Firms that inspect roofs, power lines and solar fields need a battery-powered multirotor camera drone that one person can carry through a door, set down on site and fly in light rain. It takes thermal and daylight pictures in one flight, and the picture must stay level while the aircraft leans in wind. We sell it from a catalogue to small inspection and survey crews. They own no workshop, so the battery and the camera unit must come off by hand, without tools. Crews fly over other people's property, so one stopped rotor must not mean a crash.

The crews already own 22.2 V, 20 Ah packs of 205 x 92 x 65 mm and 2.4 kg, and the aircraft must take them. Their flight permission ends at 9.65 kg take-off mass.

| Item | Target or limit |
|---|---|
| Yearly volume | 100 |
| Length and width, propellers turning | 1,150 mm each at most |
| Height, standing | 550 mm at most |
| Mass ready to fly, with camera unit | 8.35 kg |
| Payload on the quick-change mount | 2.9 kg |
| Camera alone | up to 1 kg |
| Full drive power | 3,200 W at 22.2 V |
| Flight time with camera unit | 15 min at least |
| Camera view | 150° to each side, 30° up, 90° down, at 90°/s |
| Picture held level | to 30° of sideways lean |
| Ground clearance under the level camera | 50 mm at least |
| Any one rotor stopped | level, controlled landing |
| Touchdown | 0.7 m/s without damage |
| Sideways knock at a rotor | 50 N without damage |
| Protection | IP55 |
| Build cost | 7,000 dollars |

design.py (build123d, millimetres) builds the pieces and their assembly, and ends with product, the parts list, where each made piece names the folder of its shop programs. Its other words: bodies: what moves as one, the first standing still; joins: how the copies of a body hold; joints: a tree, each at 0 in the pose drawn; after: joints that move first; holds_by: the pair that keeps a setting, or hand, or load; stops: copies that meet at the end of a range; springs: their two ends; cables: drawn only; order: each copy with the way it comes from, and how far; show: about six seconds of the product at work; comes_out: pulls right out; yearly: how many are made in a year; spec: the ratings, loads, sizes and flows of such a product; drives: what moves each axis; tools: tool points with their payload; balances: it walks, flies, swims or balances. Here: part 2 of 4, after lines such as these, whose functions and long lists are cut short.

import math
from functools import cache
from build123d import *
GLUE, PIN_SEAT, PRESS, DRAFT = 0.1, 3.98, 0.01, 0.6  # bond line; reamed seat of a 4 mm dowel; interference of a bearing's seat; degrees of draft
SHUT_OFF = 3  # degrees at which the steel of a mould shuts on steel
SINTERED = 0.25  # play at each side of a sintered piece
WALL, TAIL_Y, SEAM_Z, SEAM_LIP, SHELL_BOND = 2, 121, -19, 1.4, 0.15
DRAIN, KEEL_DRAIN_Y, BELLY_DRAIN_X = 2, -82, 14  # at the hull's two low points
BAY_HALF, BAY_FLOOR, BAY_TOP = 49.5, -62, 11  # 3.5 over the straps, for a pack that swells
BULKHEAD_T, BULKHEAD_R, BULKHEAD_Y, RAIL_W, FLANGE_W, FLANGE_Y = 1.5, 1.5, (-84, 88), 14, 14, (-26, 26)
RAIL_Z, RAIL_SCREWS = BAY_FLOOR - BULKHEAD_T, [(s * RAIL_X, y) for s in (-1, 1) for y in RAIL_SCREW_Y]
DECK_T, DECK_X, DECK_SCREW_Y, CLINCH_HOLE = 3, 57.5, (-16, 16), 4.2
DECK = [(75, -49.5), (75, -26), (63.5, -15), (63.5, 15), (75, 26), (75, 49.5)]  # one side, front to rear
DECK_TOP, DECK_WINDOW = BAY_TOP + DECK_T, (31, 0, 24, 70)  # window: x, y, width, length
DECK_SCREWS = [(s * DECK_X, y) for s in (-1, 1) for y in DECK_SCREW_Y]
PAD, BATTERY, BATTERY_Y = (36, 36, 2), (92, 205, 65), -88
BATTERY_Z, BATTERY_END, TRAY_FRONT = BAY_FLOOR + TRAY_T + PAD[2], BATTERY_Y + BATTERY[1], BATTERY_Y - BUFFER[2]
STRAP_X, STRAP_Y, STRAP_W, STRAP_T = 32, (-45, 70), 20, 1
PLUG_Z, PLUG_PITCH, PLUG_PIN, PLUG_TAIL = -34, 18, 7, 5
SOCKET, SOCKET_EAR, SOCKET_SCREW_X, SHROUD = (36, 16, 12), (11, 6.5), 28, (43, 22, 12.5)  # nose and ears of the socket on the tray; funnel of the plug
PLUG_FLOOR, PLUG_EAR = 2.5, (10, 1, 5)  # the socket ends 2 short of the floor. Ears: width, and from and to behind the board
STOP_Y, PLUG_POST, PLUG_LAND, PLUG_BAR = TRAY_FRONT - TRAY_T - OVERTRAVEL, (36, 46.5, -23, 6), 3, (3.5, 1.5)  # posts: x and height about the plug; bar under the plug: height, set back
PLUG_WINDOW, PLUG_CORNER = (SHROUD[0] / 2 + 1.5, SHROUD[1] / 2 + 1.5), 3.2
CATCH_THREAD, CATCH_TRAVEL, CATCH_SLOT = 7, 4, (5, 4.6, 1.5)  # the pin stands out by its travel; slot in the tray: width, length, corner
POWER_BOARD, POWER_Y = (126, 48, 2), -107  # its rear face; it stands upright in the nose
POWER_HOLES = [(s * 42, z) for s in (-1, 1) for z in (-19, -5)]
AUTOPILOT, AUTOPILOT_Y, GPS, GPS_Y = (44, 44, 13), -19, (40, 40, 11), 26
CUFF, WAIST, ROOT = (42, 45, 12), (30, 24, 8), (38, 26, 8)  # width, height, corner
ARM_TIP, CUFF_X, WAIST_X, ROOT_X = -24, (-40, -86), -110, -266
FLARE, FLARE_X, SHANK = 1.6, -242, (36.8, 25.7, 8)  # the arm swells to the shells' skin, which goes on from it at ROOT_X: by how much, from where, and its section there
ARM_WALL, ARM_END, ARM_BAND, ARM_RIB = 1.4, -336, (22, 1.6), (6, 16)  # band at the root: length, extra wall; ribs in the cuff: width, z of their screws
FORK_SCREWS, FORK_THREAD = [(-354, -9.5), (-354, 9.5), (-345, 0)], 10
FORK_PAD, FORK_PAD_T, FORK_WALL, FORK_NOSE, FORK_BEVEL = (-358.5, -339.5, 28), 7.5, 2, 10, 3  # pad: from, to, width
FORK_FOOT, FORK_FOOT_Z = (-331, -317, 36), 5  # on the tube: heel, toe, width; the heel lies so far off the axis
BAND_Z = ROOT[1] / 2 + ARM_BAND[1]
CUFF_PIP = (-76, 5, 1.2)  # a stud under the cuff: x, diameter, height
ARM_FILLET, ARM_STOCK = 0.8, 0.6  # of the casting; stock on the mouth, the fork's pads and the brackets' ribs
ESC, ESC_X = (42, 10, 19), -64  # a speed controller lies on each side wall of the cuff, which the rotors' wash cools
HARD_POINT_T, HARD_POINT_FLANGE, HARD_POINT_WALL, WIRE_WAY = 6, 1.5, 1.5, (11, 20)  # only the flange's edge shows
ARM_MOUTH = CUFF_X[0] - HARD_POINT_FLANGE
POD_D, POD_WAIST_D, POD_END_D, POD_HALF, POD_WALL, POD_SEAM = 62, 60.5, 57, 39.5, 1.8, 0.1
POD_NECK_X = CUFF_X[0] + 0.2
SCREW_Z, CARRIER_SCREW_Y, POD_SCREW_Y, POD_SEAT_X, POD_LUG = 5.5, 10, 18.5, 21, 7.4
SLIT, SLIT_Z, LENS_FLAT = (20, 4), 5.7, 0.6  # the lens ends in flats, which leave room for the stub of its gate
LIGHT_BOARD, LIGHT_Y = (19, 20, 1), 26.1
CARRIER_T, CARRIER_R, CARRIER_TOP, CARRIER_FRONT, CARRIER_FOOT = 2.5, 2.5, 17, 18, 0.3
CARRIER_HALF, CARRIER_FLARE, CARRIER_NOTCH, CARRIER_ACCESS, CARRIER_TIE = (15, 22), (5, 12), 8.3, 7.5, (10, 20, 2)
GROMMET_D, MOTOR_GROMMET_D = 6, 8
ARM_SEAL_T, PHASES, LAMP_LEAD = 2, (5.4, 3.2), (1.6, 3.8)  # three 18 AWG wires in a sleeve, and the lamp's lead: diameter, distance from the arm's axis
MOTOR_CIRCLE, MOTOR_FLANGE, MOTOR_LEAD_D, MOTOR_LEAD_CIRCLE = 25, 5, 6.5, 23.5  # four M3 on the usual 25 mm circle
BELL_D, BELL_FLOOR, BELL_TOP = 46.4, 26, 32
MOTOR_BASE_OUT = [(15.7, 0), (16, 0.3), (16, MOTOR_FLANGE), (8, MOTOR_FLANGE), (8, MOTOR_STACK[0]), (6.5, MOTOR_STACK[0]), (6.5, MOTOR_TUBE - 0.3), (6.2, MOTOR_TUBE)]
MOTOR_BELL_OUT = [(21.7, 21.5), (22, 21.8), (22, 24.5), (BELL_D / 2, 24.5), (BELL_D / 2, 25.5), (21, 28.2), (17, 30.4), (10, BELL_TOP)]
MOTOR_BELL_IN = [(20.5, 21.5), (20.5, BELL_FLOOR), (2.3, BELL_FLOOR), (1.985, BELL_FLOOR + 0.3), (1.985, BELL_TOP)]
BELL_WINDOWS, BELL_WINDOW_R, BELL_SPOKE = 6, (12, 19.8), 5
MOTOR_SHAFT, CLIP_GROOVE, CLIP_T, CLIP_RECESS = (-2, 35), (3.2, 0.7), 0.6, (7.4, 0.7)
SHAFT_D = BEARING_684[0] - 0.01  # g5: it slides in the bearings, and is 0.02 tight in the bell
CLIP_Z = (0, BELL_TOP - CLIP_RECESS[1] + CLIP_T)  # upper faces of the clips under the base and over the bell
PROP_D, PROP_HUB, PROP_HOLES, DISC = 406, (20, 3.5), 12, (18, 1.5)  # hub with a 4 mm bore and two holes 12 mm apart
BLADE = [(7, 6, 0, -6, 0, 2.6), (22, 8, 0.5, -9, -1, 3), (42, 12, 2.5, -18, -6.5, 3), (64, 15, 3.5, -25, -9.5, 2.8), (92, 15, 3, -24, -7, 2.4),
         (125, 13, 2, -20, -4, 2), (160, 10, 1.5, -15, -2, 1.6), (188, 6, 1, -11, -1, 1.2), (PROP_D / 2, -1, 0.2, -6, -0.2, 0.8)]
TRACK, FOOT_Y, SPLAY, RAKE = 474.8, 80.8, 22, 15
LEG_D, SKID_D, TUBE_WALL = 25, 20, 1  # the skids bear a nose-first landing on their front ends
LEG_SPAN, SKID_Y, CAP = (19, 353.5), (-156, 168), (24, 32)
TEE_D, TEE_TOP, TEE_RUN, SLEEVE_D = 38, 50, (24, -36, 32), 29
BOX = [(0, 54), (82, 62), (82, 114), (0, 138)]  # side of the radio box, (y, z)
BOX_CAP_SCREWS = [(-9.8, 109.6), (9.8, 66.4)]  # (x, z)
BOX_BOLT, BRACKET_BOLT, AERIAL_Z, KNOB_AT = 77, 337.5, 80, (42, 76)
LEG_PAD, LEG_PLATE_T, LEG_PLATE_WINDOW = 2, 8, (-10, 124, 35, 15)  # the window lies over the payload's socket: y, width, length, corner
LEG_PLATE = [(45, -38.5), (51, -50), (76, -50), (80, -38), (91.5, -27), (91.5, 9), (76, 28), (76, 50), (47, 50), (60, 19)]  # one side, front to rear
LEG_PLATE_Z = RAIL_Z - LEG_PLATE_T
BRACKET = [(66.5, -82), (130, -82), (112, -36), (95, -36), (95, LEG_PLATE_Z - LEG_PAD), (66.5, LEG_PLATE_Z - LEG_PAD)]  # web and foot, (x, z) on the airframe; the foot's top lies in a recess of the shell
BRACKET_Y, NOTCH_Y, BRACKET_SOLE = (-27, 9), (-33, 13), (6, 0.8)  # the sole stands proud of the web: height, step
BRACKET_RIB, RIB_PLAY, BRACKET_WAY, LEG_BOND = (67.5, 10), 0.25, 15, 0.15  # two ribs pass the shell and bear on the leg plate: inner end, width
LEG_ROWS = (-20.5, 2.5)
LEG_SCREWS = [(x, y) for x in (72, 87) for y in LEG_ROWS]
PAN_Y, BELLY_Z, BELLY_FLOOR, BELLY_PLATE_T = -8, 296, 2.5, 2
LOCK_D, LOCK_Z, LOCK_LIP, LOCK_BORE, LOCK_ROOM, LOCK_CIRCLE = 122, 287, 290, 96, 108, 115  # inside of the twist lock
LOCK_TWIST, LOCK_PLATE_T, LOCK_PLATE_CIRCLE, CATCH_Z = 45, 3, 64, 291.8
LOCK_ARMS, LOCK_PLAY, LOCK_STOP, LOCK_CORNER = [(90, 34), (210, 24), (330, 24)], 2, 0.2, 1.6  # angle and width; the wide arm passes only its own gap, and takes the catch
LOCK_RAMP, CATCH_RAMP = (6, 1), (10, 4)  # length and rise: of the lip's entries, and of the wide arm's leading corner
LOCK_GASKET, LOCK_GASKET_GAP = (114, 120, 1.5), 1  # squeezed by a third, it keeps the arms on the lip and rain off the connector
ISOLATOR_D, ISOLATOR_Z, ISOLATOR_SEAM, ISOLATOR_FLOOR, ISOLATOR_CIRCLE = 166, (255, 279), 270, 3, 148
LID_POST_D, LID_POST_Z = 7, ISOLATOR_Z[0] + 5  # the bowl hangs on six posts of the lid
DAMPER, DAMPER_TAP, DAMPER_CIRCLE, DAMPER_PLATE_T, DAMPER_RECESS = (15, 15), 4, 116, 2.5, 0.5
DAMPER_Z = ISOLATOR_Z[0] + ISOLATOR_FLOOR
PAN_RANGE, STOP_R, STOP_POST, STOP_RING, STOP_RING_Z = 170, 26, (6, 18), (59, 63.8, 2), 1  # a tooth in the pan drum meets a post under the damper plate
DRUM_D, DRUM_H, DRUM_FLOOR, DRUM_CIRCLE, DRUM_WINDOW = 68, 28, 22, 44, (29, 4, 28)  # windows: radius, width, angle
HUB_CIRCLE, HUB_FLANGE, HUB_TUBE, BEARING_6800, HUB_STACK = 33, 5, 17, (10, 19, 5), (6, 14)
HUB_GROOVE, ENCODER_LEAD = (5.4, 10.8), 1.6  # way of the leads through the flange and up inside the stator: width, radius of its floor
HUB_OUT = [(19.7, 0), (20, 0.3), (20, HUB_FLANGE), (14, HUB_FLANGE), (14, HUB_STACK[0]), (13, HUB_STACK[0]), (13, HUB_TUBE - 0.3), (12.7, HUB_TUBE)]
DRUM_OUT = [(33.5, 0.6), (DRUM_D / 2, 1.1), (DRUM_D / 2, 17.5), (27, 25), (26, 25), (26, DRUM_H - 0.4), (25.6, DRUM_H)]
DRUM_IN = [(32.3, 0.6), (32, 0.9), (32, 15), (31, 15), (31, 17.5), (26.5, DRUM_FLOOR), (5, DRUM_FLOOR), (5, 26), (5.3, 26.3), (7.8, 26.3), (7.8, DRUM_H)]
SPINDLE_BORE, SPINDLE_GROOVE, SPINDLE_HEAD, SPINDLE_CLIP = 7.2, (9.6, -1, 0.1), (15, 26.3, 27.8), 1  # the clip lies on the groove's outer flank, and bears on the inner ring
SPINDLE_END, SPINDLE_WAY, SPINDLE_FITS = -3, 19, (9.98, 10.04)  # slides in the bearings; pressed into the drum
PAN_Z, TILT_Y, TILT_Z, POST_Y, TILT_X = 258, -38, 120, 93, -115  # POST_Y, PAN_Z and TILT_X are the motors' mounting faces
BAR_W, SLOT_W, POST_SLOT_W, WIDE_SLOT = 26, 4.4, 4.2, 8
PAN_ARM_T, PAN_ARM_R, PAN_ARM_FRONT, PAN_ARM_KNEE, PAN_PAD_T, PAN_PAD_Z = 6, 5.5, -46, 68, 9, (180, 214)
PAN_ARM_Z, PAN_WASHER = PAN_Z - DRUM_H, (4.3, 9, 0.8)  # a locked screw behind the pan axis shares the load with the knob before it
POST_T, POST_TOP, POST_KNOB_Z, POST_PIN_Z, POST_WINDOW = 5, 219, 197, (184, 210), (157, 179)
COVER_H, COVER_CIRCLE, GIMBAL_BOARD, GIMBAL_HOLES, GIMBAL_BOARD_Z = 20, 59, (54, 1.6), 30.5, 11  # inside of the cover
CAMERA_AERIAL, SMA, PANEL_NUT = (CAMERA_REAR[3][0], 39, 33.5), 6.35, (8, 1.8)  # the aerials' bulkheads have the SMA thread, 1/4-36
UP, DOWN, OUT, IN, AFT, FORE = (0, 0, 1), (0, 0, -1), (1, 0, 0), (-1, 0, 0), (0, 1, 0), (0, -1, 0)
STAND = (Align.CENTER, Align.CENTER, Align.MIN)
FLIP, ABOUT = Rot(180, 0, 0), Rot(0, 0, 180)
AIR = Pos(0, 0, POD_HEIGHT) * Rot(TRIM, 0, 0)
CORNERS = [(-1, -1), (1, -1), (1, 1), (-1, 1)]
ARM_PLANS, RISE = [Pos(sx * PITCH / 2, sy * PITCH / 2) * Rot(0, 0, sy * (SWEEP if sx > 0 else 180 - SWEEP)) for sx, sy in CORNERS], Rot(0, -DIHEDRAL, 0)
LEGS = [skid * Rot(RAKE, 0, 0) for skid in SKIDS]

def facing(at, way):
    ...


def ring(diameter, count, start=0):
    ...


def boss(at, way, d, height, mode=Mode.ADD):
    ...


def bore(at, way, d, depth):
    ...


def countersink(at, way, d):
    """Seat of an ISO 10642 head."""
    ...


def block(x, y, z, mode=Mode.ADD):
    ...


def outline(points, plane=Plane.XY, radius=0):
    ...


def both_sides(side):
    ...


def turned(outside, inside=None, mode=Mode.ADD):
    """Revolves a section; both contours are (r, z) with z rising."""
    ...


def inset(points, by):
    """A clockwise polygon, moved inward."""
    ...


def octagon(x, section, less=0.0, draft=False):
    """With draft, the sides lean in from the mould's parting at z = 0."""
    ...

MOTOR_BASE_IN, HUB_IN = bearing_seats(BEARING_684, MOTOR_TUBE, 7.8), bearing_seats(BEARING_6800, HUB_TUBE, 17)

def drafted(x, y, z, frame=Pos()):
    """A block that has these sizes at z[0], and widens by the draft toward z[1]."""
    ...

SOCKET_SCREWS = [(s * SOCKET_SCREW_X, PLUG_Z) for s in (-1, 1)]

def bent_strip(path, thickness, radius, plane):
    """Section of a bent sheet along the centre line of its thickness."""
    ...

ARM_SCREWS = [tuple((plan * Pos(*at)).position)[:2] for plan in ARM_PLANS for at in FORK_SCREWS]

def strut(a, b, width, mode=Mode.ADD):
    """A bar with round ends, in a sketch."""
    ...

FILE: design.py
def make_deck():
    """Upper chord of the frame: it ties the four arms' forks, and carries the autopilot"""
    x, y, width, length = DECK_WINDOW
    with BuildPart() as deck:
        with BuildSketch():
            add(outline(both_sides(DECK), radius=5))
            with Locations((-x, y), (x, y)):
                RectangleRounded(width, length, 6, mode=Mode.SUBTRACT)
            with Locations((0, AUTOPILOT_Y), (0, GPS_Y)):
                Circle(11, mode=Mode.SUBTRACT)
            for places, d in ((DECK_SCREWS, 3.4), (ARM_SCREWS, 4.2)):
                with Locations(*places):
                    Circle(d / 2, mode=Mode.SUBTRACT)
        extrude(amount=DECK_T)
        for at in ARM_SCREWS:
            countersink((*at, DECK_T), DOWN, 4)
    return deck.part


BRACKET_SCREWS = [(s * x, y) for s in (-1, 1) for x, y in LEG_SCREWS]


def make_leg_plate():
    """Lower chord of the frame: it ties the arms' forks under the battery, and two cross members join the legs' seats"""
    with BuildPart() as plate:
        with BuildSketch():
            add(outline(both_sides(LEG_PLATE), radius=6))
            with Locations((0, LEG_PLATE_WINDOW[0])):
                RectangleRounded(*LEG_PLATE_WINDOW[1:], mode=Mode.SUBTRACT)
            for places, d in ((BRACKET_SCREWS, 4), (ARM_SCREWS, 4.2)):
                with Locations(*places):
                    Circle(d / 2, mode=Mode.SUBTRACT)
        extrude(amount=LEG_PLATE_T)
        for at in ARM_SCREWS:
            countersink((*at, 0), UP, 4)
    return plate.part


def make_belly_plate():
    with BuildPart() as plate:
        with BuildSketch():
            Circle(LOCK_D / 2 + 0.2)
            Circle(50, mode=Mode.SUBTRACT)
            with Locations((0, LOCK_D / 2 - 3.5)):
                Rectangle(LOCK_D, 10, align=(Align.CENTER, Align.MIN), mode=Mode.SUBTRACT)
            with Locations((BELLY_DRAIN_X, LOCK_D / 2)):  # lets water out to the drain
                Rectangle(2 * DRAIN, LOCK_D / 2, mode=Mode.SUBTRACT)
            with Locations(*ring(LOCK_CIRCLE, 6)):
                Circle(1.7, mode=Mode.SUBTRACT)
        extrude(amount=BELLY_PLATE_T)
    return plate.part


def circuit_board(size, holes=(), d=3.2, radius=2):
    with BuildPart() as board:
        with BuildSketch():
            RectangleRounded(*size[:2], radius)
            if holes:
                with Locations(*holes):
                    Circle(d / 2, mode=Mode.SUBTRACT)
        extrude(amount=size[2])
    return board.part


def make_power_board():
    with BuildPart() as board:
        add(circuit_board(POWER_BOARD, POWER_HOLES, radius=6))
        with GridLocations(PLUG_PITCH, 0, 2, 1):
            Hole(PLUG_TAIL / 2)
    return board.part


def cased_unit(size, radius=2.0):
    with BuildPart() as unit:
        Box(*size, align=STAND)
        fillet(unit.edges().filter_by(Axis.Z), radius)
        chamfer(unit.edges().group_by(Axis.Z)[-1], min(0.6, size[2] / 4))
    return unit.part


def make_battery():
    with BuildPart() as pack:
        Box(*BATTERY, align=(Align.CENTER, Align.MIN, Align.MIN))
        fillet(pack.edges().filter_by(Axis.Y).group_by(Axis.Z)[-1], 3)
    return pack.part


def make_strap():  # round the battery and through the tray's floor
    side = [(BATTERY[0] / 2, BATTERY_Z + BATTERY[2]), (BATTERY[0] / 2, BATTERY_Z), (STRAP_X, BATTERY_Z), (STRAP_X, BAY_FLOOR)]
    inside = both_sides(side)
    with BuildPart() as strap:
        extrude(outline(inset(inside, -STRAP_T), Plane.XZ, 0.8), STRAP_W / 2, both=True)
        extrude(outline(inside, Plane.XZ), STRAP_W / 2, both=True, mode=Mode.SUBTRACT)
    return strap.part


def make_battery_plug():
    """The aircraft's half, dead when the pack is out. Its funnel centres the socket before the pins meet it, and its ears are screwed to the bracket"""
    (width, height, depth), mouth, (ear, low, high) = SHROUD, (SOCKET[0] + 0.3, SOCKET[1] + 0.3), PLUG_EAR
    with BuildPart() as plug:
        Box(width, height, depth, align=STAND)
        with Locations((0, 0, low)):
            Box(2 * SOCKET_SCREW_X + ear, ear, high - low, align=STAND)
        with Locations((0, 0, PLUG_FLOOR)):
            Box(*mouth, depth, align=STAND, mode=Mode.SUBTRACT)
        chamfer(plug.faces().sort_by(Axis.Z)[-1].inner_wires()[0].edges(), 2)
        with GridLocations(PLUG_PITCH, 0, 2, 1):
            add(connector_pin())
        for x, _ in SOCKET_SCREWS:
            bore((x, 0, high), DOWN, 3, high - low - 0.4)
    return plug.part


def connector_pin():
    r, tail, tip = PLUG_PIN / 2, PLUG_TAIL / 2 - 0.15, SHROUD[2] - 2
    with BuildPart() as pin:
        turned([(tail, -POWER_BOARD[2] - 1), (tail, 0), (r, 0), (r, tip - 0.8), (r - 0.8, tip)])
    return pin.part


PLUG_BRACKET_H, PLUG_EAR_Z, PLUG_THREAD = STOP_Y - POWER_Y - BULKHEAD_T, STOP_Y - POWER_Y - PLUG_EAR[2], 8


def plug_bracket_outline():
    (inner, outer, low, high), (half, floor) = PLUG_POST, PLUG_WINDOW
    return outline(both_sides([(half, -floor), (half, high), (outer, high), (outer, low), (inner, low), (inner, -floor - PLUG_BAR[0])]), radius=PLUG_CORNER)


def make_plug_bracket():
    """Takes the plug's forces off the power board, and stops the tray. z = 0 is the posts' stop face, and z points forward"""
    inner, floor = PLUG_POST[0], PLUG_WINDOW[1]
    with BuildPart() as bracket:
        extrude(plug_bracket_outline(), PLUG_BRACKET_H, dir=UP)
        for z in ((PLUG_EAR_Z, PLUG_BRACKET_H), (0, PLUG_BAR[1])):
            block((-inner, inner), (-3 * floor, 3 * floor), z, Mode.SUBTRACT)
        extrude(socket_room(), PLUG_EAR_Z - PLUG_LAND, dir=UP, mode=Mode.SUBTRACT)
        for x, y in POWER_HOLES:
            bore((x, y, PLUG_BRACKET_H), DOWN, 3, PLUG_THREAD)
            bore((x, y, 0), UP, 2.5, PLUG_BRACKET_H)
        for x, _ in SOCKET_SCREWS:
            bore((x, 0, 0), UP, 3.2, PLUG_EAR_Z)
            countersink((x, 0, PLUG_EAR_Z - PLUG_LAND), UP, 3)
    return bracket.part


def socket_room():
    """Between the bracket's posts and over its bar."""
    with BuildSketch() as room:
        with Locations((0, -PLUG_WINDOW[1])):
            RectangleRounded(2 * PLUG_POST[0], 2 * PLUG_WINDOW[1] + 6, PLUG_CORNER, align=(Align.CENTER, Align.MIN))
    return room.sketch


def make_battery_socket():
    """The pack's half, with recessed contacts. It floats 1 each way on the nuts in its ears, and two 8 AWG leads join it to the cells"""
    (width, height, depth), (ear, thick) = SOCKET, SOCKET_EAR
    with BuildPart() as socket:
        Box(width, height, depth, align=STAND)
        chamfer(socket.edges().group_by(Axis.Z)[-1], 0.8)
        Box(2 * SOCKET_SCREW_X, height, 2, align=STAND)
        with GridLocations(2 * SOCKET_SCREW_X, 0, 2, 1):
            Box(ear, height, thick, align=STAND)
        for s in (-1, 1):
            bore((s * PLUG_PITCH / 2, 0, 3), UP, PLUG_PIN + 0.05, depth)
            bore((s * SOCKET_SCREW_X, 0, 0), UP, 3, thick)
            bore((s * SOCKET_SCREW_X, 0, 0), UP, 4, 0.5)
    return socket.part


def make_speed_controller():
    with BuildPart() as unit:
        Box(*ESC)
        fillet(unit.edges().filter_by(Axis.Y), 2)
    return unit.part


def make_catch_body():
    with BuildPart() as body:
        with BuildSketch():
            RegularPolygon(4, 6, major_radius=False)
        extrude(amount=3)
        boss((0, 0, 0), DOWN, 6, CATCH_THREAD)
        bore((0, 0, 3), DOWN, 3.1, CATCH_THREAD + 3)
    return body.part


def make_catch_pin():
    tip = -CATCH_THREAD - CATCH_TRAVEL
    with BuildPart() as pin:
        turned([(1.2, tip), (1.5, tip + 0.3), (1.5, 3), (4, 3), (4, 4), (3, 5), (3, 9.5), (7, 10), (7, 12.2), (6, 13)])
    return pin.part


# ================================================================ arms and pods
@cache
def arm_rooms(mouth=ARM_MOUTH):
    """The hollows that open to the root and to the tip; they meet at the waist. The cuff has two ribs for the hard point's screws"""
    waist, (width, z) = octagon(WAIST_X, WAIST, ARM_WALL), ARM_RIB
    with BuildPart() as root:
        loft([octagon(ARM_END, ROOT, ARM_WALL), octagon(ROOT_X, ROOT, ARM_WALL), waist], ruled=True)
    with BuildPart() as tip:
        loft([waist, octagon(CUFF_X[1] + 0.3, CUFF, ARM_WALL), octagon(mouth, CUFF, ARM_WALL)], ruled=True)
        with BuildSketch(Plane.YZ.offset(WAIST_X)):
            for s in (-1, 1):
                strut((0, s * z), (0, s * CUFF[1]), width)
        extrude(amount=-WAIST_X, mode=Mode.SUBTRACT)
        fillet(tip.edges().filter_by(Axis.X).filter_by(lambda e: abs(abs(e.center().Y) - width / 2) < 0.01 and abs(e.center().Z) > z + 1)
               + tip.edges().filter_by(lambda e: abs(abs(e.center().Y) - width / 2) < 0.01 and abs(e.center().Z) > z + 1 and e.center().X < CUFF_X[1]), ARM_FILLET)
    return root.part, tip.part


def fork_section(inner, outer, width, z, less=0.0):
    half, nose = width / 2, FORK_NOSE / 2
    side = [(inner, half - FORK_BEVEL), (inner + FORK_BEVEL, half), (outer - half + nose, half), (outer, nose)]
    return outline(inset([*side, *((u, -v) for u, v in side[::-1])], less), Plane.XY.offset(z))


def fork_stations(face):
    """Sections of a horn under its pad and at its foot, both parallel to the arm's axis: from, to, width, z."""
    (inner, outer, width), (heel, toe, base), s = FORK_PAD, FORK_FOOT, math.copysign(1, face)
    tip, under = ((RISE.inverse() * Pos(*at)).position for at in ((outer, 0, face), ((inner + outer) / 2, 0, face - s * FORK_PAD_T)))
    lean = (toe - tip.X) / (s * BAND_Z - tip.Z)
    rows = [(under.X - (outer - inner) / 2, width, under.Z), (heel, base, s * FORK_FOOT_Z)]
    return [(start, tip.X + lean * (z - tip.Z), wide, z) for start, wide, z in rows]


def fork_horn(face, stock):
    """From the face of the deck or of the leg plate to the tube."""
    inner, outer, width = FORK_PAD
    pad = RISE.inverse() * fork_section(inner, outer - stock, width, face + math.copysign(stock, face))
    with BuildPart() as horn:
        loft([pad, *(fork_section(*station) for station in fork_stations(face))], ruled=True)
    return horn.part


FORK_FACES = (BAY_TOP, RAIL_Z)
FORK_TAPS = [RISE.inverse() * facing((*at, face), way) for face, way in zip(FORK_FACES, (DOWN, UP)) for at in FORK_SCREWS]
CUFF_TAPS, CUFF_THREAD = [facing((ARM_MOUTH, 0, s * ARM_RIB[1]), IN) for s in (-1, 1)], 9


@cache
def fork_rooms():
    """The horns' hollows, which are open toward the hull's middle, and the mouth of the tube; all draw out along the arm."""
    rooms = []
    for face in FORK_FACES:
        with BuildPart() as room:
            loft([fork_section(2 * ARM_END, end - FORK_WALL / 2, width, z, FORK_WALL) for _, end, width, z in fork_stations(face)], ruled=True)
            block((ARM_END, 0), (-ROOT[0], ROOT[0]), (-BAND_Z, BAND_Z), Mode.SUBTRACT)
            fillet(room.edges().filter_by(lambda e: e.bounding_box().max.X > ARM_END + 1 or abs(e.center().Z) > 1.5 * BAND_Z), ARM_FILLET)
        rooms.append(room.part)
    with BuildPart() as mouth:
        extrude(octagon(ARM_END, ROOT, ARM_WALL), 30, dir=IN)
    return [*rooms, mouth.part]


def arm_casting(stock=0.0):
    (length, extra), (x, d, height), mouth = ARM_BAND, CUFF_PIP, ARM_MOUTH + stock
    with BuildPart() as casting:
        stations = [(mouth, CUFF), (CUFF_X[1], CUFF), (WAIST_X, WAIST), (FLARE_X, SHANK), (ROOT_X + SHELL_BOND, ROOT, -FLARE)]
        loft([octagon(*station) for station in stations], ruled=True)
        extrude(octagon(ARM_END, ROOT), ROOT_X + SHELL_BOND - ARM_END, dir=OUT)
        extrude(octagon(ARM_END, ROOT, -extra), length, dir=OUT)
        with Locations(facing((x, 0, -CUFF[1] / 2), DOWN)):
            Cone(d / 2, d / 2 - height, height, align=STAND)
        add([fork_horn(face, stock) for face in FORK_FACES])
        add([*arm_rooms(mouth), *fork_rooms()], mode=Mode.SUBTRACT)
    return casting.part


def make_arm():
    with BuildPart() as arm:
        add(arm_casting())
        with Locations(*FORK_TAPS):
            bore((0, 0, 0), UP, 4, FORK_THREAD)
        with Locations(*CUFF_TAPS):
            bore((0, 0, 0), UP, 3, CUFF_THREAD)
            bore((0, 0, 0), UP, 2.5, CUFF_THREAD + 1.5)
    return arm.part


HARD_POINT_HOLES = [(sy * CARRIER_SCREW_Y, sz * SCREW_Z) for sy, sz in CORNERS]


HARD_POINT_L, HARD_POINT_SCREWS = ARM_TIP - ARM_MOUTH, [(0, s * ARM_RIB[1]) for s in (-1, 1)]


def hard_point_outlines():
    """Flange, spigot under the pod, pocket and wire way."""
    flange, spigot, inside = (Plane.YZ.to_local_coords(octagon(0, CUFF, less)) for less in (0, POD_WALL + 0.3, POD_WALL + 0.3 + HARD_POINT_WALL))
    with BuildSketch() as pocket:
        add(inside)
        with Locations(*((0, y + math.copysign(4, y)) for _, y in HARD_POINT_SCREWS)):
            SlotCenterToCenter(8, ARM_RIB[0] + 1, rotation=90, mode=Mode.SUBTRACT)
        fillet(pocket.vertices().filter_by(lambda v: abs(v.X) > 4 or abs(v.Y) > ARM_RIB[1] + 1), 2.6)
    with BuildSketch() as way:
        RectangleRounded(*WIRE_WAY, 4)
    return flange, spigot, pocket.sketch, way.sketch


def make_hard_point():
    """Closes the cuff on a bead of sealant, and carries both motors; z = 0 is the arm's mouth."""
    flange, spigot, pocket, way = hard_point_outlines()
    with BuildPart() as cap:
        extrude(flange, HARD_POINT_FLANGE, dir=UP)
        extrude(spigot, HARD_POINT_L, dir=UP)
        extrude(pocket, HARD_POINT_L - HARD_POINT_T, dir=UP, mode=Mode.SUBTRACT)
        extrude(way, HARD_POINT_L, dir=UP, mode=Mode.SUBTRACT)
        for x, y in HARD_POINT_HOLES:
            bore((x, y, HARD_POINT_L), DOWN, 3, HARD_POINT_T)
        for x, y in HARD_POINT_SCREWS:
            bore((x, y, 0), UP, 3.2, HARD_POINT_L)
            countersink((x, y, HARD_POINT_L), DOWN, 3)
    return cap.part


def make_arm_seal():
    """Squeezed into the hard point round the leads, it keeps the open pod's water out of the arm. It is slit, to go on behind their plugs"""
    with BuildPart() as seal:
        with BuildSketch():
            RectangleRounded(WIRE_WAY[0] + 0.5, WIRE_WAY[1] + 0.5, 4.25)
            for (d, off), start in ((PHASES, 90), (LAMP_LEAD, 0)):
                with Locations(*ring(2 * off, 2, start)):
                    Circle(0.45 * d, mode=Mode.SUBTRACT)
                with PolarLocations(off, 2, start):
                    Rectangle(WIRE_WAY[1], 0.2, align=(Align.MIN, Align.CENTER), mode=Mode.SUBTRACT)
        extrude(amount=ARM_SEAL_T)
    return seal.part


CARRIER_HOLES = [((0, 0), 9.5), ((-MOTOR_LEAD_CIRCLE / 2, 0), MOTOR_GROMMET_D), *((at, 3.4) for at in ring(MOTOR_CIRCLE, 4, 45))]  # shaft, leads, screws

def make_motor_carrier():
    t, (narrow, wide) = CARRIER_T, CARRIER_HALF
    path = [(ARM_TIP + t / 2, CARRIER_FOOT), (ARM_TIP + t / 2, CARRIER_TOP - t / 2), (CARRIER_FRONT - t / 2, CARRIER_TOP - t / 2), (CARRIER_FRONT - t / 2, CARRIER_FOOT)]
    plan = [(ARM_TIP - 1, narrow), (CARRIER_FLARE[0], narrow), (CARRIER_FLARE[1], wide), (CARRIER_FRONT + 1, wide)]
    with BuildPart() as carrier:
        extrude(bent_strip(path, t, CARRIER_R, Plane.XZ), wide + 1, both=True)
        extrude(outline([*plan, *((x, -y) for x, y in plan[::-1])]), CARRIER_TOP + 1, dir=UP, mode=Mode.INTERSECT)
        with BuildSketch(Plane.YZ.offset(ARM_TIP)):
            RectangleRounded(WIRE_WAY[0], 2 * CARRIER_NOTCH, 2)
        extrude(amount=t, mode=Mode.SUBTRACT)
        for (x, y), d in CARRIER_HOLES:
            bore((x, y, CARRIER_TOP), DOWN, d, t)
        for s in (-1, 1):
            bore((ARM_TIP, s * CARRIER_SCREW_Y, SCREW_Z), OUT, 3.2, t)
            countersink((ARM_TIP + t, s * CARRIER_SCREW_Y, SCREW_Z), IN, 3)  # the conical seats locate the rotor's axis
            bore((CARRIER_FRONT, s * CARRIER_SCREW_Y, SCREW_Z), IN, CARRIER_ACCESS, t)
            bore((CARRIER_FRONT, s * POD_SCREW_Y, SCREW_Z), IN, 2.5, t)
        bore((CARRIER_FRONT, 0, SCREW_Z), IN, 3, t)
    return carrier.part


def make_carrier_tie():
    """Joins the front legs of a pod's two carriers into a closed box"""
    with BuildPart() as tie:
        with BuildSketch():
            RectangleRounded(*CARRIER_TIE[:2], 2)
            with GridLocations(0, 2 * SCREW_Z, 1, 2):
                Circle(1.8, mode=Mode.SUBTRACT)
        extrude(amount=CARRIER_TIE[2])
    return tie.part


@cache
def barrel(depth=0.0):
    with BuildPart() as pod:
        with BuildSketch(Plane.XZ):
            with BuildLine():
                for s in (-1, 1):
                    ThreePointArc((POD_D / 2 - depth, 0), (POD_WAIST_D / 2 - depth, s * POD_HALF / 2), (POD_END_D / 2 - depth, s * POD_HALF))
                Polyline((POD_END_D / 2 - depth, POD_HALF), (0, POD_HALF), (0, -POD_HALF), (POD_END_D / 2 - depth, -POD_HALF))
            make_face()
        revolve(axis=Axis.Z)
    return pod.part


def pod_ribs(places, size, foot, lean=DRAFT):
    """Ribs that widen upward and fade into the leaning wall."""
    with BuildPart() as ribs:
        with BuildSketch(Plane.XY.offset(foot)):
            with Locations(*places):
                Rectangle(*size)
        extrude(amount=POD_HALF + 1 - foot, taper=-lean)
    return ribs.part


@cache
def pod_lugs():
    """The lugs of the pod's screws, and the room over them"""
    places, top = [(CARRIER_FRONT + 0.06 + POD_LUG, s * POD_SCREW_Y) for s in (-1, 1)], SCREW_Z + POD_LUG / 2
    columns = pod_ribs(places, (2 * POD_LUG, POD_LUG), top - POD_LUG) + pod_ribs(places, (2 * POD_LUG + 0.1, POD_LUG + 0.1), top - 0.5, SHUT_OFF)
    with BuildPart() as room:
        turned([(POD_END_D / 2 - POD_WALL - 0.5, top), (POD_END_D / 2 - POD_WALL, POD_HALF + 1)])
        add(columns, mode=Mode.INTERSECT)
    with BuildPart() as lugs:
        add(columns)
        add([room.part, drafted((0, CARRIER_FRONT - 0.04), (-POD_D, POD_D), (CARRIER_TOP - CARRIER_T - 1, top - 1))], mode=Mode.SUBTRACT)  # clear of the carrier's bend
    return lugs.part, room.part


def pod_screw_seats(depth):
    with BuildPart() as seats:
        for s in (-1, 1):
            boss((CARRIER_FRONT - 0.5, s * POD_SCREW_Y, SCREW_Z), OUT, 2.9, 4)
            boss((POD_SEAT_X, s * POD_SCREW_Y, SCREW_Z), OUT, 5, depth)
    return seats.part


def pod_slit(side, depth):
    with BuildPart() as slit:
        with BuildSketch(Plane((0, side * (LIGHT_Y + LIGHT_BOARD[2]), SLIT_Z), x_dir=OUT, z_dir=(0, side, 0))):
            SlotOverall(*SLIT)
        extrude(amount=depth)
    return slit.part


def make_pod_half():
    width, height, thick = LIGHT_BOARD
    with BuildPart() as neck:
        extrude(octagon(CUFF_X[0], CUFF, POD_WALL, True), 25, dir=OUT)
        fillet(neck.edges().filter_by(Axis.X).filter_by(lambda e: e.center().Z > 1), POD_WALL / 2)
    with BuildPart() as room:
        add([barrel(POD_WALL), neck.part])
        add(pod_lugs()[0], mode=Mode.SUBTRACT)
        add(pod_ribs([(sx * (width / 2 + 0.3), sy * (LIGHT_Y + 2)) for sx, sy in CORNERS], (2.2, 6), 0), mode=Mode.SUBTRACT)  # guides of the light boards
    with BuildPart() as half:
        add(barrel())
        extrude(octagon(CUFF_X[0], CUFF, draft=True), 25, dir=OUT)
        split(bisect_by=Plane.XY.offset(POD_SEAM))
        fillet(half.edges().filter_by(lambda e: CUFF_X[0] + 1 < e.bounding_box().min.X and e.bounding_box().max.X < -POD_D / 4 and 1 < e.bounding_box().max.Z < POD_HALF - 1), POD_WALL / 2)
        add(room.part, mode=Mode.SUBTRACT)
        split(bisect_by=Plane.YZ.offset(POD_NECK_X))
        add([pod_screw_seats(12), pod_slit(-1, 8), pod_slit(1, 8)], mode=Mode.SUBTRACT)
        for s in (-1, 1):
            add(drafted((-width / 2 - 0.15, width / 2 + 0.15), (s * (LIGHT_Y - 0.17), s * (LIGHT_Y + thick + 0.03)), (height / 2 + 0.1, 0)), mode=Mode.SUBTRACT)
    return half.part


def make_lens():
    with BuildPart() as lens:
        with BuildSketch(Plane((0, 0, SLIT_Z), x_dir=OUT, z_dir=AFT)):
            SlotOverall(SLIT[0] - 2 * GLUE, SLIT[1] - 2 * GLUE)
            Rectangle(SLIT[0] - 2 * LENS_FLAT, SLIT[1], mode=Mode.INTERSECT)
        extrude(amount=POD_D)
        add(barrel(0.2), mode=Mode.INTERSECT)
        add(barrel(POD_WALL), mode=Mode.SUBTRACT)
    return lens.part


def make_light_board():
    return circuit_board(LIGHT_BOARD, radius=1)


# ================================================================ rotor motors and propellers
def make_motor_base():
    with BuildPart() as base:
        turned(MOTOR_BASE_OUT, MOTOR_BASE_IN)
        for circle, start, d in ((MOTOR_CIRCLE, 45, 3), (MOTOR_LEAD_CIRCLE, 0, MOTOR_LEAD_D)):
            for x, y in ring(circle, 4, start):
                bore((x, y, 0), UP, d, MOTOR_FLANGE)
    return base.part


def bell_window():
    with BuildSketch() as window:
        Circle(BELL_WINDOW_R[1])
        Circle(BELL_WINDOW_R[0], mode=Mode.SUBTRACT)
        with PolarLocations(0, BELL_WINDOWS, 180 / BELL_WINDOWS):
            Rectangle(BELL_D, BELL_SPOKE, align=(Align.MIN, Align.CENTER), mode=Mode.SUBTRACT)
        fillet(window.vertices(), 1.8)
    return window.sketch


def make_motor_bell():
    with BuildPart() as bell:
        turned(MOTOR_BELL_OUT, MOTOR_BELL_IN)
        extrude(Pos(0, 0, BELL_FLOOR) * bell_window(), BELL_TOP, dir=UP, mode=Mode.SUBTRACT)
        for x, y in ring(PROP_HOLES, 2):
            bore((x, y, BELL_FLOOR), UP, 3, BELL_TOP)
        bore((0, 0, BELL_TOP), DOWN, *CLIP_RECESS)
    return bell.part


def make_motor_shaft():
    """Pressed into the bell, and a sliding fit in the bearings; two clips carry the thrust"""
    r, (low, high), (floor, width) = SHAFT_D / 2, MOTOR_SHAFT, CLIP_GROOVE
    grooves = [point for z in CLIP_Z for point in ((r, z - width), (floor / 2, z - width), (floor / 2, z), (r, z))]
    with BuildPart() as shaft:
        turned([(r - 0.3, low), (r, low + 0.3), *grooves, (r, high - 0.3), (r - 0.3, high)])
    return shaft.part


def stator_core(hole, yoke, outside, teeth, stack):
    with BuildPart() as core:
        with BuildSketch(Plane.XY.offset(stack[0])):
            Circle(outside / 2)
            Circle(outside / 2 - 1, mode=Mode.SUBTRACT)
            with PolarLocations(outside / 2, teeth, 180 / teeth):
                Rectangle(4, 1.4, mode=Mode.SUBTRACT)
            with PolarLocations(0, teeth):
                Rectangle(outside / 2 - 0.5, 2, align=(Align.MIN, Align.CENTER))
            Circle(yoke / 2)
            Circle(hole / 2, mode=Mode.SUBTRACT)
        extrude(amount=stack[1] - stack[0])
    return core.part


def stator_coils(yoke, outside, teeth, stack):
    inner, outer, middle, height = yoke / 2 + 0.2, outside / 2 - 1.6, sum(stack) / 2, stack[1] - stack[0]
    with BuildPart() as coils:
        with Locations((0, 0, middle)):
            with PolarLocations((inner + outer) / 2, teeth):
                Box(outer - inner, 2 * inner * math.tan(math.pi / teeth) + 0.3, height + 5)
            with PolarLocations((inner + outer) / 2, teeth):
                Box(outer - inner, 2, height, mode=Mode.SUBTRACT)
    return coils.part


def magnet_ring(outside, iron, gap, poles, span, stack):
    with BuildPart() as rotor:
        turned([(outside / 2, span[0]), (outside / 2, span[1])], [(iron / 2, span[0]), (iron / 2, span[1])])
        with Locations((0, 0, sum(stack) / 2)):
            with PolarLocations(gap / 2, poles):
                Box((iron - gap) / 2 + 0.2, 0.8 * math.pi * gap / poles, stack[1] - stack[0], align=(Align.MIN, Align.CENTER, Align.CENTER))
    return rotor.part


def propeller(hand):
    """16 x 5.4 inch, two blades; hand 1 turns anticlockwise seen from above."""
    sections = []
    for r, lead_y, lead_z, trail_y, trail_z, thick in BLADE:
        lead, trail, up = Vector(hand * lead_y, lead_z), Vector(hand * trail_y, trail_z), Vector(0, thick)
        with BuildSketch(Plane.YZ.offset(r)) as section:
            with BuildLine():
                Bezier(lead, lead + up * 0.7, (lead + trail) / 2 + up * 0.9, trail + Vector(0, 0.2))
                Line(trail + Vector(0, 0.2), trail - Vector(0, 0.2))
                Bezier(trail - Vector(0, 0.2), (lead + trail) / 2 - up * 0.4, lead - up * 0.6, lead)
            make_face()
        sections.append(section.sketch)
    with BuildPart() as prop:
        add(ABOUT * loft(sections))
        Cylinder(PROP_HUB[0] / 2, PROP_HUB[1])
        for way in (UP, DOWN):
            bore(Vector(way) * PROP_HUB[1] / 2, way, PROP_HUB[0] + 1, 2)
        Hole(2.03)
        with Locations(*ring(PROP_HOLES, 2)):
            Hole(1.6)
    return prop.part


def make_clamp_disc():
    with BuildPart() as disc:
        with BuildSketch():
            Circle(DISC[0] / 2 + 0.5)
            Circle(2.1, mode=Mode.SUBTRACT)
            with Locations(*ring(PROP_HOLES, 2)):
                Circle(1.6, mode=Mode.SUBTRACT)
        extrude(amount=DISC[1])
    return disc.part


# ================================================================ landing gear
def tube(d, span, wall=TUBE_WALL):
    turned([(d / 2, span[0]), (d / 2, span[1])], [(d / 2 - wall, span[0]), (d / 2 - wall, span[1])])


LEG_HOLES = [((0, -LEG_D / 2, BOX_BOLT), AFT, 3.2, LEG_D), ((0, -LEG_D / 2, BRACKET_BOLT), AFT, 3.2, LEG_D), ((0, LEG_D / 2, 104), FORE, 8, 4)]  # the last lets the cable out


def make_leg():
    with BuildPart() as leg:
        tube(LEG_D, LEG_SPAN)
        for hole in LEG_HOLES:
            bore(*hole)
    return leg.part


def make_skid():
    with BuildPart() as skid:
        tube(SKID_D, (0, SKID_Y[1] - SKID_Y[0]))
    return skid.part


def make_skid_cap():
    with BuildPart() as cap:
        Cylinder(CAP[0] / 2, CAP[1], align=STAND)
        fillet(cap.edges().group_by(Axis.Z)[0], 2.5)
        fillet(cap.edges().group_by(Axis.Z)[-1], 1)
        bore((0, 0, 2), UP, SKID_D - 0.3, CAP[1])
    return cap.part


def make_tee():
    run_d, front, rear = TEE_RUN
    with BuildPart() as socket:
        turned([(run_d / 2 - 0.5, 0), (TEE_D / 2, 15), (TEE_D / 2, TEE_TOP - 1), (TEE_D / 2 - 1, TEE_TOP)])
    with BuildPart() as tee:
        boss((0, front, 0), AFT, run_d, rear - front)
        chamfer(tee.edges().filter_by(GeomType.CIRCLE), 1)
        extrude(outline([(front + 6, 9), (rear - 4, 9), (12, 18), (7, 30), (-23, 28), (-26, 17)], Plane.YZ), 4, both=True)
        with Locations(Rot(RAKE, 0, 0)):
            add(socket.part)
            bore((0, 0, LEG_SPAN[0]), UP, LEG_D + 4 * GLUE, TEE_TOP)
        bore((0, front, 0), AFT, SKID_D + 4 * GLUE, rear - front)
    return tee.part


def bracket_ribs(side, play=0.0):
    """In plan; they run into the web."""
    start, width = BRACKET_RIB
    length = BRACKET[3][0] + 2 - start
    with BuildSketch() as ribs:
        with Locations(*((side * (start + length / 2), y) for y in LEG_ROWS)):
            RectangleRounded(length + 2 * play, width + 2 * play, 1.5 + play)
    return ribs.sketch


def bracket_casting(side, stock=0.0):
    leg, (toe, sole), (wall, roof), pad = AIR.inverse() * LEGS[side > 0], BRACKET[0], BRACKET[3], BRACKET[-1][1]
    with BuildPart() as bracket:
        extrude(outline([(side * x, z) for x, z in BRACKET], Plane.XZ.offset(-BRACKET_Y[0])), BRACKET_Y[1] - BRACKET_Y[0], dir=AFT)
        for y, inward in zip(BRACKET_Y, (1, -1)):
            block((0, side * 150), (y, y + inward * BRACKET_SOLE[1]), (sole + BRACKET_SOLE[0], 0), Mode.SUBTRACT)
        with Locations(leg):
            boss((0, 0, 300), UP, SLEEVE_D, 90)
        block((side * toe, side * 150), (-60, 60), (sole, roof), Mode.INTERSECT)
        block((0, side * wall), (-60, 60), (pad, 0), Mode.SUBTRACT)
        extrude(Pos(0, 0, pad) * bracket_ribs(side), LEG_PAD + stock, dir=UP)
    return bracket.part


BOLT_SEATS = [(-SLEEVE_D / 2 - 1, FORE, 6.4), (SLEEVE_D / 2 - 0.3, AFT, 9.5)]  # of the head and of the nut: place, way, diameter


def leg_bracket(side):
    """The leg is bonded in, and its bolt locks it too."""
    with BuildPart() as bracket:
        add(bracket_casting(side))
        with Locations(AIR.inverse() * LEGS[side > 0]):
            bore((0, 0, LEG_SPAN[1]), DOWN, LEG_D + 2 * LEG_BOND, 60)
            bore((0, 0, LEG_SPAN[1]), UP, BRACKET_WAY, 30)  # for the radio's cable
            bore((0, -30, BRACKET_BOLT), AFT, 3.3, 60)
            for y, outward, d in BOLT_SEATS:
                bore((0, y, BRACKET_BOLT), outward, d, 20)
        for x, y in LEG_SCREWS:
            bore((side * x, y, BRACKET[0][1]), UP, 4.5, LEG_PLATE_Z - BRACKET[0][1])
            countersink((side * x, y, BRACKET[0][1]), UP, 4)
    return bracket.part


def make_left_bracket():
    return leg_bracket(1)


def make_right_bracket():
    return leg_bracket(-1)


BOX_REAR, BOX_ROOM = BOX[1][0], [(15, 59), (BOX[1][0], 64), (BOX[1][0], 112), (15, 131)]  # the room
RADIO, RADIO_AT = (12, 40, 28), (4, 54, 96)


def leg_box(knob):
    with BuildPart() as box:
        boss((0, 0, BOX[0][1]), UP, SLEEVE_D, BOX[-1][1] - BOX[0][1])
        extrude(outline(BOX, Plane.YZ), SLEEVE_D / 2 - 0.3, both=True)
        extrude(outline(BOX_ROOM, Plane.YZ), SLEEVE_D / 2 - 2.3, both=True, mode=Mode.SUBTRACT)
        bore((0, 0, 0), UP, LEG_D + 2 * SINTERED, 200)
        bore((0, -20, BOX_BOLT), AFT, 3.3, 40)
        bore((0, -SLEEVE_D / 2 + 0.4, BOX_BOLT), FORE, 9, 5)
        bore((0, BOX_ROOM[0][0] + 3, BOX_ROOM[0][1] + 2), DOWN, 2, 10)  # drain
        bore((0, 0, LEG_HOLES[2][0][2]), AFT, 8, 20)
        for x, z in BOX_CAP_SCREWS:
            boss((x, BOX_REAR, z), FORE, 6, 8)
            bore((x, BOX_REAR, z), FORE, 1.8, 6.5)
        for k in range(3):
            bore((SLEEVE_D / 2 * (-1 if knob else 1), 58 + 5 * k, 74), OUT if knob else IN, 1.6, 1.1)
        if knob:
            bore((0, *KNOB_AT), OUT, 6 + 2 * SINTERED, 20)
    return box.part


def make_control_box():
    return leg_box(True)


def make_video_box():
    return leg_box(False)


def make_box_cap():
    half, low, high = SLEEVE_D / 2 - 0.3, BOX[1][1], BOX[2][1]
    with BuildPart() as cap:
        block((-half, half), (BOX_REAR, BOX_REAR + 2), (low, high))
        chamfer(cap.edges().group_by(Axis.Y)[-1], 0.8)
        # Spigot, whose gap takes a bead of sealant, and the shelf that carries the radio
        for rim, mode in ((WALL + SINTERED, Mode.ADD), (WALL + SINTERED + 1.5, Mode.SUBTRACT)):
            block((rim - half, half - rim), (BOX_REAR - 4, BOX_REAR), (low + rim, high - rim), mode)
        for x, z in BOX_CAP_SCREWS:
            block((x - 3.3, x + 3.3), (BOX_REAR - 4, BOX_REAR), (z - 3.3, z + 3.3), Mode.SUBTRACT)
            bore((x, BOX_REAR, z), AFT, 2.6, 3)
        x, y, z = RADIO_AT
        block((x + RADIO[0] / 2, x + RADIO[0] / 2 + 1.5), (y - RADIO[1] / 2, BOX_REAR), (z - RADIO[2] / 2 + 2, z + RADIO[2] / 2 - 2))
        bore((0, BOX_REAR, AERIAL_Z), AFT, 6.8, 3)  # SMA bulkhead, 1/4-36
    return cap.part


def whip(stand, length, d):
    """An elbow aerial on its SMA bulkhead: z out of the panel, the whip along y."""
    with BuildPart() as rod:
        turned([(d / 2 - 1, -d / 2), (d / 2, 1 - d / 2), (d / 2, 0.3 * length), (0.3 * d, 0.7 * length), (0.3 * d, length - 1), (0.3 * d - 1, length)])
    with BuildPart() as aerial:
        turned([(SMA / 2, -5), (SMA / 2, 0), (4, 0), (4, stand / 5), (d / 2 - 0.6, stand / 5), (d / 2 - 0.6, stand)])
        add(facing((0, 0, stand), AFT) * rod.part)
    return aerial.part


def make_camera_aerial():
    with BuildPart() as aerial:
        turned([(SMA / 2, -5), (SMA / 2, 0), (4, 0), (4, 1.5), (7, 1.5), (7, 14), (5.3, 37), (7, 41), (7, 48), (5.5, 50)])
    return aerial.part


def make_channel_switch():
    with BuildPart() as switch:
        turned([(3, -9), (3, 0), (5, 0), (5, 2), (4, 2), (4, 9.5), (3.5, 10)])
    return switch.part


# ================================================================ payload mount
LOCK_OUT = [(LOCK_D / 2 - 0.5, LOCK_Z), (LOCK_D / 2, LOCK_Z + 0.5), (LOCK_D / 2, BELLY_Z)]
LOCK_IN = [(LOCK_BORE / 2 + 0.5, LOCK_Z), (LOCK_BORE / 2, LOCK_Z + 0.5), (LOCK_BORE / 2, BELLY_Z)]


def lock_gap(angle, width):
    """Where an arm of the lock plate passes the lip."""
    with BuildSketch() as gap:
        with Locations(Rot(0, 0, angle + LOCK_TWIST) * Pos(LOCK_BORE / 2 - 12, 0)):
            Rectangle(30, width + 2 * LOCK_PLAY, align=(Align.MIN, Align.CENTER))
        Circle(LOCK_ROOM / 2, mode=Mode.INTERSECT)
        fillet(gap.vertices(), LOCK_CORNER)
    return gap.sketch


def lock_track(angle, width):
    """An arm's way over the lip. The wall at one end stops the twist, and that at the other bars the wrong direction."""
    with BuildSketch() as track:
        Circle(LOCK_ROOM / 2)
        Circle(LOCK_BORE / 2 - 4, mode=Mode.SUBTRACT)
        for turn, edge, side in ((angle, -width / 2 - LOCK_STOP, Align.MIN), (angle + LOCK_TWIST, width / 2 + LOCK_PLAY, Align.MAX)):
            with Locations(Rot(0, 0, turn) * Pos(0, edge)):
                Rectangle(LOCK_D, LOCK_D, align=(Align.MIN, side), mode=Mode.INTERSECT)
        fillet(track.vertices().filter_by(lambda v: math.hypot(v.X, v.Y) > LOCK_BORE / 2), LOCK_CORNER)
    return track.sketch


def lock_way(angle, width):
    """The room over the lip for one arm, with the ramp that draws it up out of its gap."""
    (length, rise), edge = LOCK_RAMP, -width / 2 - LOCK_PLAY
    lip = [(-LOCK_D, LOCK_LIP), (edge - length, LOCK_LIP), (edge + length / 2, LOCK_LIP - 1.5 * rise), (LOCK_D, LOCK_LIP - 1.5 * rise)]
    with BuildPart() as room:
        extrude(Pos(0, 0, LOCK_Z) * lock_track(angle, width), BELLY_Z - LOCK_Z, dir=UP)
        extrude(Rot(0, 0, angle + LOCK_TWIST) * outline([*lip, (LOCK_D, LOCK_Z), (-LOCK_D, LOCK_Z)], Plane.YZ), LOCK_D, both=True, mode=Mode.SUBTRACT)
    return room.part


def make_lock_ring():
    with BuildPart() as lock:
        turned(LOCK_OUT, LOCK_IN)
        for arm in LOCK_ARMS:
            add(lock_way(*arm), mode=Mode.SUBTRACT)
            extrude(Pos(0, 0, LOCK_Z) * lock_gap(*arm), BELLY_Z - LOCK_Z, dir=UP, mode=Mode.SUBTRACT)
        for x, y in ring(LOCK_CIRCLE, 6):
            bore((x, y, LOCK_Z), UP, 3, BELLY_Z - LOCK_Z)
        bore((0, LOCK_D / 2, CATCH_Z), FORE, 6, 8)
    return lock.part


def make_lock_plate():  # three arms twist over the lip; the wide one pushes the catch back, which then drops 3 into its slot
    r, rim, (length, rise), half = LOCK_BORE / 2 - 1, LOCK_ROOM / 2 - 1, CATCH_RAMP, LOCK_ARMS[0][1] / 2
    with BuildPart() as plate:
        with BuildSketch() as plan:
            for angle, width in LOCK_ARMS:
                with Locations(Rot(0, 0, angle)):
                    Rectangle(LOCK_ROOM, width, align=(Align.MIN, Align.CENTER))
            Circle(rim, mode=Mode.INTERSECT)
            add(outline([(half - length, rim - 0.4), (half + length, rim - 0.4 - 3 * rise), (half + length, rim)]), mode=Mode.SUBTRACT)
            fillet(plan.vertices().filter_by(lambda v: math.hypot(v.X, v.Y) > rim - 0.1 and v.Y < 0), LOCK_CORNER)
            Circle(r)
            with Locations((0, LOCK_ROOM / 2)):
                SlotOverall(13, 3.3, rotation=90, mode=Mode.SUBTRACT)
            Circle(13, mode=Mode.SUBTRACT)
            with PolarLocations(31, 6, 30):
                Circle(10, mode=Mode.SUBTRACT)
            with Locations(*ring(LOCK_PLATE_CIRCLE, 6)):
                Circle(1.5, mode=Mode.SUBTRACT)
        extrude(amount=LOCK_PLATE_T)
    return plate.part


LOCK_GASKET_Z = LOCK_Z - LOCK_GASKET_GAP


def make_isolator_lid():
    r, top, rim = ISOLATOR_D / 2, LOCK_Z - 2 * SINTERED, ISOLATOR_Z[1]
    with BuildPart() as posts:  # they end inside the cone's wall
        for x, y in ring(ISOLATOR_CIRCLE, 6, 30):
            boss((x, y, LID_POST_Z), UP, LID_POST_D, top - LID_POST_Z)
        turned([(r, ISOLATOR_Z[0]), (r, rim - 1), (LOCK_D / 2, top - 1)], mode=Mode.INTERSECT)
    with BuildPart() as lid:
        turned([(r - 3.8, ISOLATOR_SEAM - 2.5), (r - 2.3, ISOLATOR_SEAM - 2.5), (r - 2.3, ISOLATOR_SEAM), (r - 0.3, ISOLATOR_SEAM), (r, ISOLATOR_SEAM + 0.3), (r, rim - 1), (r - 1.5, rim + 0.5),
                (LOCK_D / 2, top), (LOCK_BORE / 2 - 0.3, top), (LOCK_BORE / 2 - 0.3, LOCK_LIP - 0.5), (LOCK_BORE / 2 - 0.8, LOCK_LIP)],
               [(r - 3.8, rim - 1), (LOCK_D / 2 - 0.5, top - 2.2), (LOCK_BORE / 2 - 3, top - 2.2), (LOCK_BORE / 2 - 3, LOCK_LIP - 3), (10.1, LOCK_LIP - 3), (10.1, LOCK_LIP)])
        add(posts.part)
        for x, y in ring(ISOLATOR_CIRCLE, 6, 30):
            bore((x, y, LID_POST_Z), UP, 2.3, 11)
        for x, y in ring(LOCK_PLATE_CIRCLE, 6):
            bore((x, y, LOCK_LIP), DOWN, 3.4, 4)
        turned([(LOCK_GASKET[1] / 2 + 0.1, LOCK_GASKET_Z), (LOCK_GASKET[1] / 2 + 0.1, top)], [(LOCK_GASKET[0] / 2 - 0.1, LOCK_GASKET_Z), (LOCK_GASKET[0] / 2 - 0.1, top)], Mode.SUBTRACT)
    return lid.part


def make_lock_gasket():
    """At its free thickness"""
    return washer(*LOCK_GASKET)


def make_isolator_bowl():
    r, low = ISOLATOR_D / 2, ISOLATOR_Z[0]
    with BuildPart() as bowl:
        turned([(r - 4, low), (r - 1.2, low + 1), (r, low + 3.5), (r, ISOLATOR_SEAM - 0.3), (r - 0.3, ISOLATOR_SEAM)],
               [(DRUM_D / 2 + 5, low), (DRUM_D / 2 + 5, DAMPER_Z), (r - 3, DAMPER_Z), (r - 2, DAMPER_Z + 1), (r - 2, ISOLATOR_SEAM)])
        for x, y in ring(ISOLATOR_CIRCLE, 6, 30):
            boss((x, y, DAMPER_Z), UP, 8, 5 - ISOLATOR_FLOOR)
            bore((x, y, low), UP, 3.2, 5)
            bore((x, y, low), UP, 6.2, 1.5)
        for x, y in ring(DAMPER_CIRCLE, 6):
            bore((x, y, low), UP, 4.4, ISOLATOR_FLOOR)
            bore((x, y, low), UP, 8.2, DAMPER_RECESS)
    return bowl.part


def make_damper():
    d, h = DAMPER
    with BuildPart() as damper:
        turned([(d / 2, 0), (d / 2, 2), (d / 2 - 1.5, 5), (d / 2 - 1.5, h - 5), (d / 2, h - 2), (d / 2, h)])
        bore((0, 0, 0), UP, 4, DAMPER_TAP)
        bore((0, 0, h), DOWN, 4, DAMPER_TAP)
    return damper.part


def make_damper_plate():
    with BuildPart() as plate:
        with BuildSketch():
            Circle(25)
            with PolarLocations(DAMPER_CIRCLE / 4, 6):
                SlotCenterToCenter(DAMPER_CIRCLE / 2, 14)
            Circle(SPINDLE_WAY / 2, mode=Mode.SUBTRACT)
            for places, d in ((ring(DAMPER_CIRCLE, 6), 4.4), ([*ring(HUB_CIRCLE, 4, 45), (STOP_R, 0)], 3.4)):
                with Locations(*places):
                    Circle(d / 2, mode=Mode.SUBTRACT)
        extrude(amount=DAMPER_PLATE_T)
    return plate.part


def make_stop_ring():
    """Bonded into the mouth of the pan drum; its tooth keeps the cables from being wound up"""
    inside, outside, thick = STOP_RING
    tooth = 2 * STOP_R * math.sin(math.radians(180 - PAN_RANGE)) - STOP_POST[0]
    with BuildPart() as stop:
        with BuildSketch():
            Circle(outside / 2)
            Circle(inside / 2, mode=Mode.SUBTRACT)
            with Locations((2 - STOP_R, 0)):
                Rectangle(inside / 2 - STOP_R + 3, tooth, align=(Align.MAX, Align.CENTER))
        extrude(amount=thick)
    return stop.part


def make_payload_socket():  # spring pins that meet rings on the plug
    with BuildPart() as socket:
        turned([(12, -2.5), (12, BELLY_FLOOR), (15, BELLY_FLOOR), (15, 12)])
    return socket.part


def make_payload_plug():
    with BuildPart() as plug:
        turned([(10, -5), (10, 0), (12, 0), (12, BELLY_Z - LOCK_LIP - 2.5)])
    return plug.part


# ================================================================ gimbal motors
def hub_groove():
    width, floor = HUB_GROOVE
    with BuildSketch() as groove:
        strut((floor + width / 2, 0), (HUB_OUT[1][0] + 1, 0), width)
    return groove.sketch


def make_gimbal_hub():
    with BuildPart() as hub:
        turned(HUB_OUT, HUB_IN)
        for x, y in ring(HUB_CIRCLE, 4, 45):
            bore((x, y, 0), UP, 3, HUB_FLANGE)
        extrude(hub_groove(), HUB_TUBE, dir=UP, mode=Mode.SUBTRACT)
    return hub.part


def drum_windows():
    r, width, angle = DRUM_WINDOW
    with BuildSketch() as windows:
        with BuildLine(mode=Mode.PRIVATE):
            arcs = [CenterArc((0, 0), r, 45 * k + (45 - angle) / 2, angle) for k in range(8)]
        for arc in arcs:
            SlotArc(arc, width - 0.4)
    return windows.sketch


def make_gimbal_drum():
    with BuildPart() as drum:
        turned(DRUM_OUT, DRUM_IN)
        extrude(Pos(0, 0, 16) * drum_windows(), DRUM_H, dir=UP, mode=Mode.SUBTRACT)
        for (x, y), d in zip(ring(DRUM_CIRCLE, 4), (4, 4, PIN_SEAT, 4)):  # three M4 and a dowel
            bore((x, y, DRUM_FLOOR), UP, d, DRUM_H)
    return drum.part


def make_gimbal_spindle():
    (r, seat), (groove, a, b), (head, under, top) = (d / 2 for d in SPINDLE_FITS), SPINDLE_GROOVE, SPINDLE_HEAD
    with BuildPart() as spindle:
        turned([(r - 0.3, SPINDLE_END), (r, SPINDLE_END + 0.3), (r, a), (groove / 2, a), (groove / 2, b), (r, b), (r, DRUM_FLOOR), (seat, DRUM_FLOOR + 0.3), (seat, under), (head / 2, under), (head / 2, top)],
               [(SPINDLE_BORE / 2 + 0.4, SPINDLE_END), (SPINDLE_BORE / 2, SPINDLE_END + 0.4), (SPINDLE_BORE / 2, top - 0.4), (SPINDLE_BORE / 2 + 0.4, top)])
    return spindle.part


def make_encoder_reader():
    with BuildPart() as reader:
        tube(30, (0, 1.6), 5)
        block((10, 14), (-3, 3), (1.6, 4.4))
    return reader.part


# ================================================================ gimbal frame
def balance_slot():
    """For a knob and a dowel or screw on the drum's bolt circle, with room for the cables between them."""
    with BuildSketch() as slot:
        SlotCenterToCenter(DRUM_CIRCLE + 16, SLOT_W)
        SlotOverall(28, WIDE_SLOT)
    return slot.sketch


PAN_PAD_X = POST_Y - PAN_Y
PAN_PAD_HOLES = [(z - PAN_ARM_Z, d, depth) for z, d, depth in ((POST_KNOB_Z, 4, PAN_PAD_T), (POST_PIN_Z[0], PIN_SEAT, PAN_PAD_T), (POST_PIN_Z[1], PIN_SEAT, 16))]


def pan_arm_outline():
    """x points aft from the pan axis, y up from the drum's face. The pad reaches as far above the post's knob as below it, so that the gimbal's weight cannot prise the lap open."""
    (low, high), (nose, knee), front = (z - PAN_ARM_Z for z in PAN_PAD_Z), (y - PAN_Y for y in (PAN_ARM_FRONT, PAN_ARM_KNEE)), PAN_PAD_X - PAN_PAD_T
    crook = knee - PAN_ARM_T * math.tan(math.radians(22.5))
    hollows = [(knee - high, high), (front, crook - front - PAN_ARM_T), (crook, -PAN_ARM_T)]
    with BuildSketch() as side:
        add(outline([(nose, 0), (knee, 0), hollows[0], (PAN_PAD_X, high), (PAN_PAD_X, low), (front, low), *hollows[1:], (nose, -PAN_ARM_T)]))
        fillet(side.vertices().filter_by(lambda v: any(math.dist((v.X, v.Y), at) < 0.01 for at in hollows)), PAN_ARM_R)
    return side.sketch


def make_pan_arm():
    with BuildPart() as arm:
        extrude(pan_arm_outline(), BAR_W / 2, both=True)
        extrude(Plane.XZ * balance_slot(), PAN_ARM_T, dir=FORE, mode=Mode.SUBTRACT)
        for y, d, depth in PAN_PAD_HOLES:
            bore((PAN_PAD_X, y, 0), IN, d, depth)
    return arm.part

def make_drop_post():
    """x points up from the roll axis."""
    low, high = (z - TILT_Z for z in POST_WINDOW)
    with BuildPart() as post:
        with BuildSketch() as flat:
            Circle(DRUM_D / 2)
            Rectangle(POST_TOP - TILT_Z, BAR_W, align=(Align.MIN, Align.CENTER))
            fillet(flat.vertices().filter_by(lambda v: v.X > 10 and abs(v.Y) > 1), 4)
            with Locations(((low + high) / 2, 0)):
                SlotOverall(high - low, WIDE_SLOT, mode=Mode.SUBTRACT)
            strut((high - WIDE_SLOT / 2, 0), (POST_TOP - TILT_Z - 6.5, 0), POST_SLOT_W, Mode.SUBTRACT)
            Circle(SPINDLE_WAY / 2, mode=Mode.SUBTRACT)
            for places, d in ((ring(HUB_CIRCLE, 4, 45), 3.4), (ring(COVER_CIRCLE, 2, 90), 3), ([(HUB_CIRCLE / 2, 0)], GROMMET_D)):
                with Locations(*places):
                    Circle(d / 2, mode=Mode.SUBTRACT)
        extrude(amount=POST_T)
    return post.part
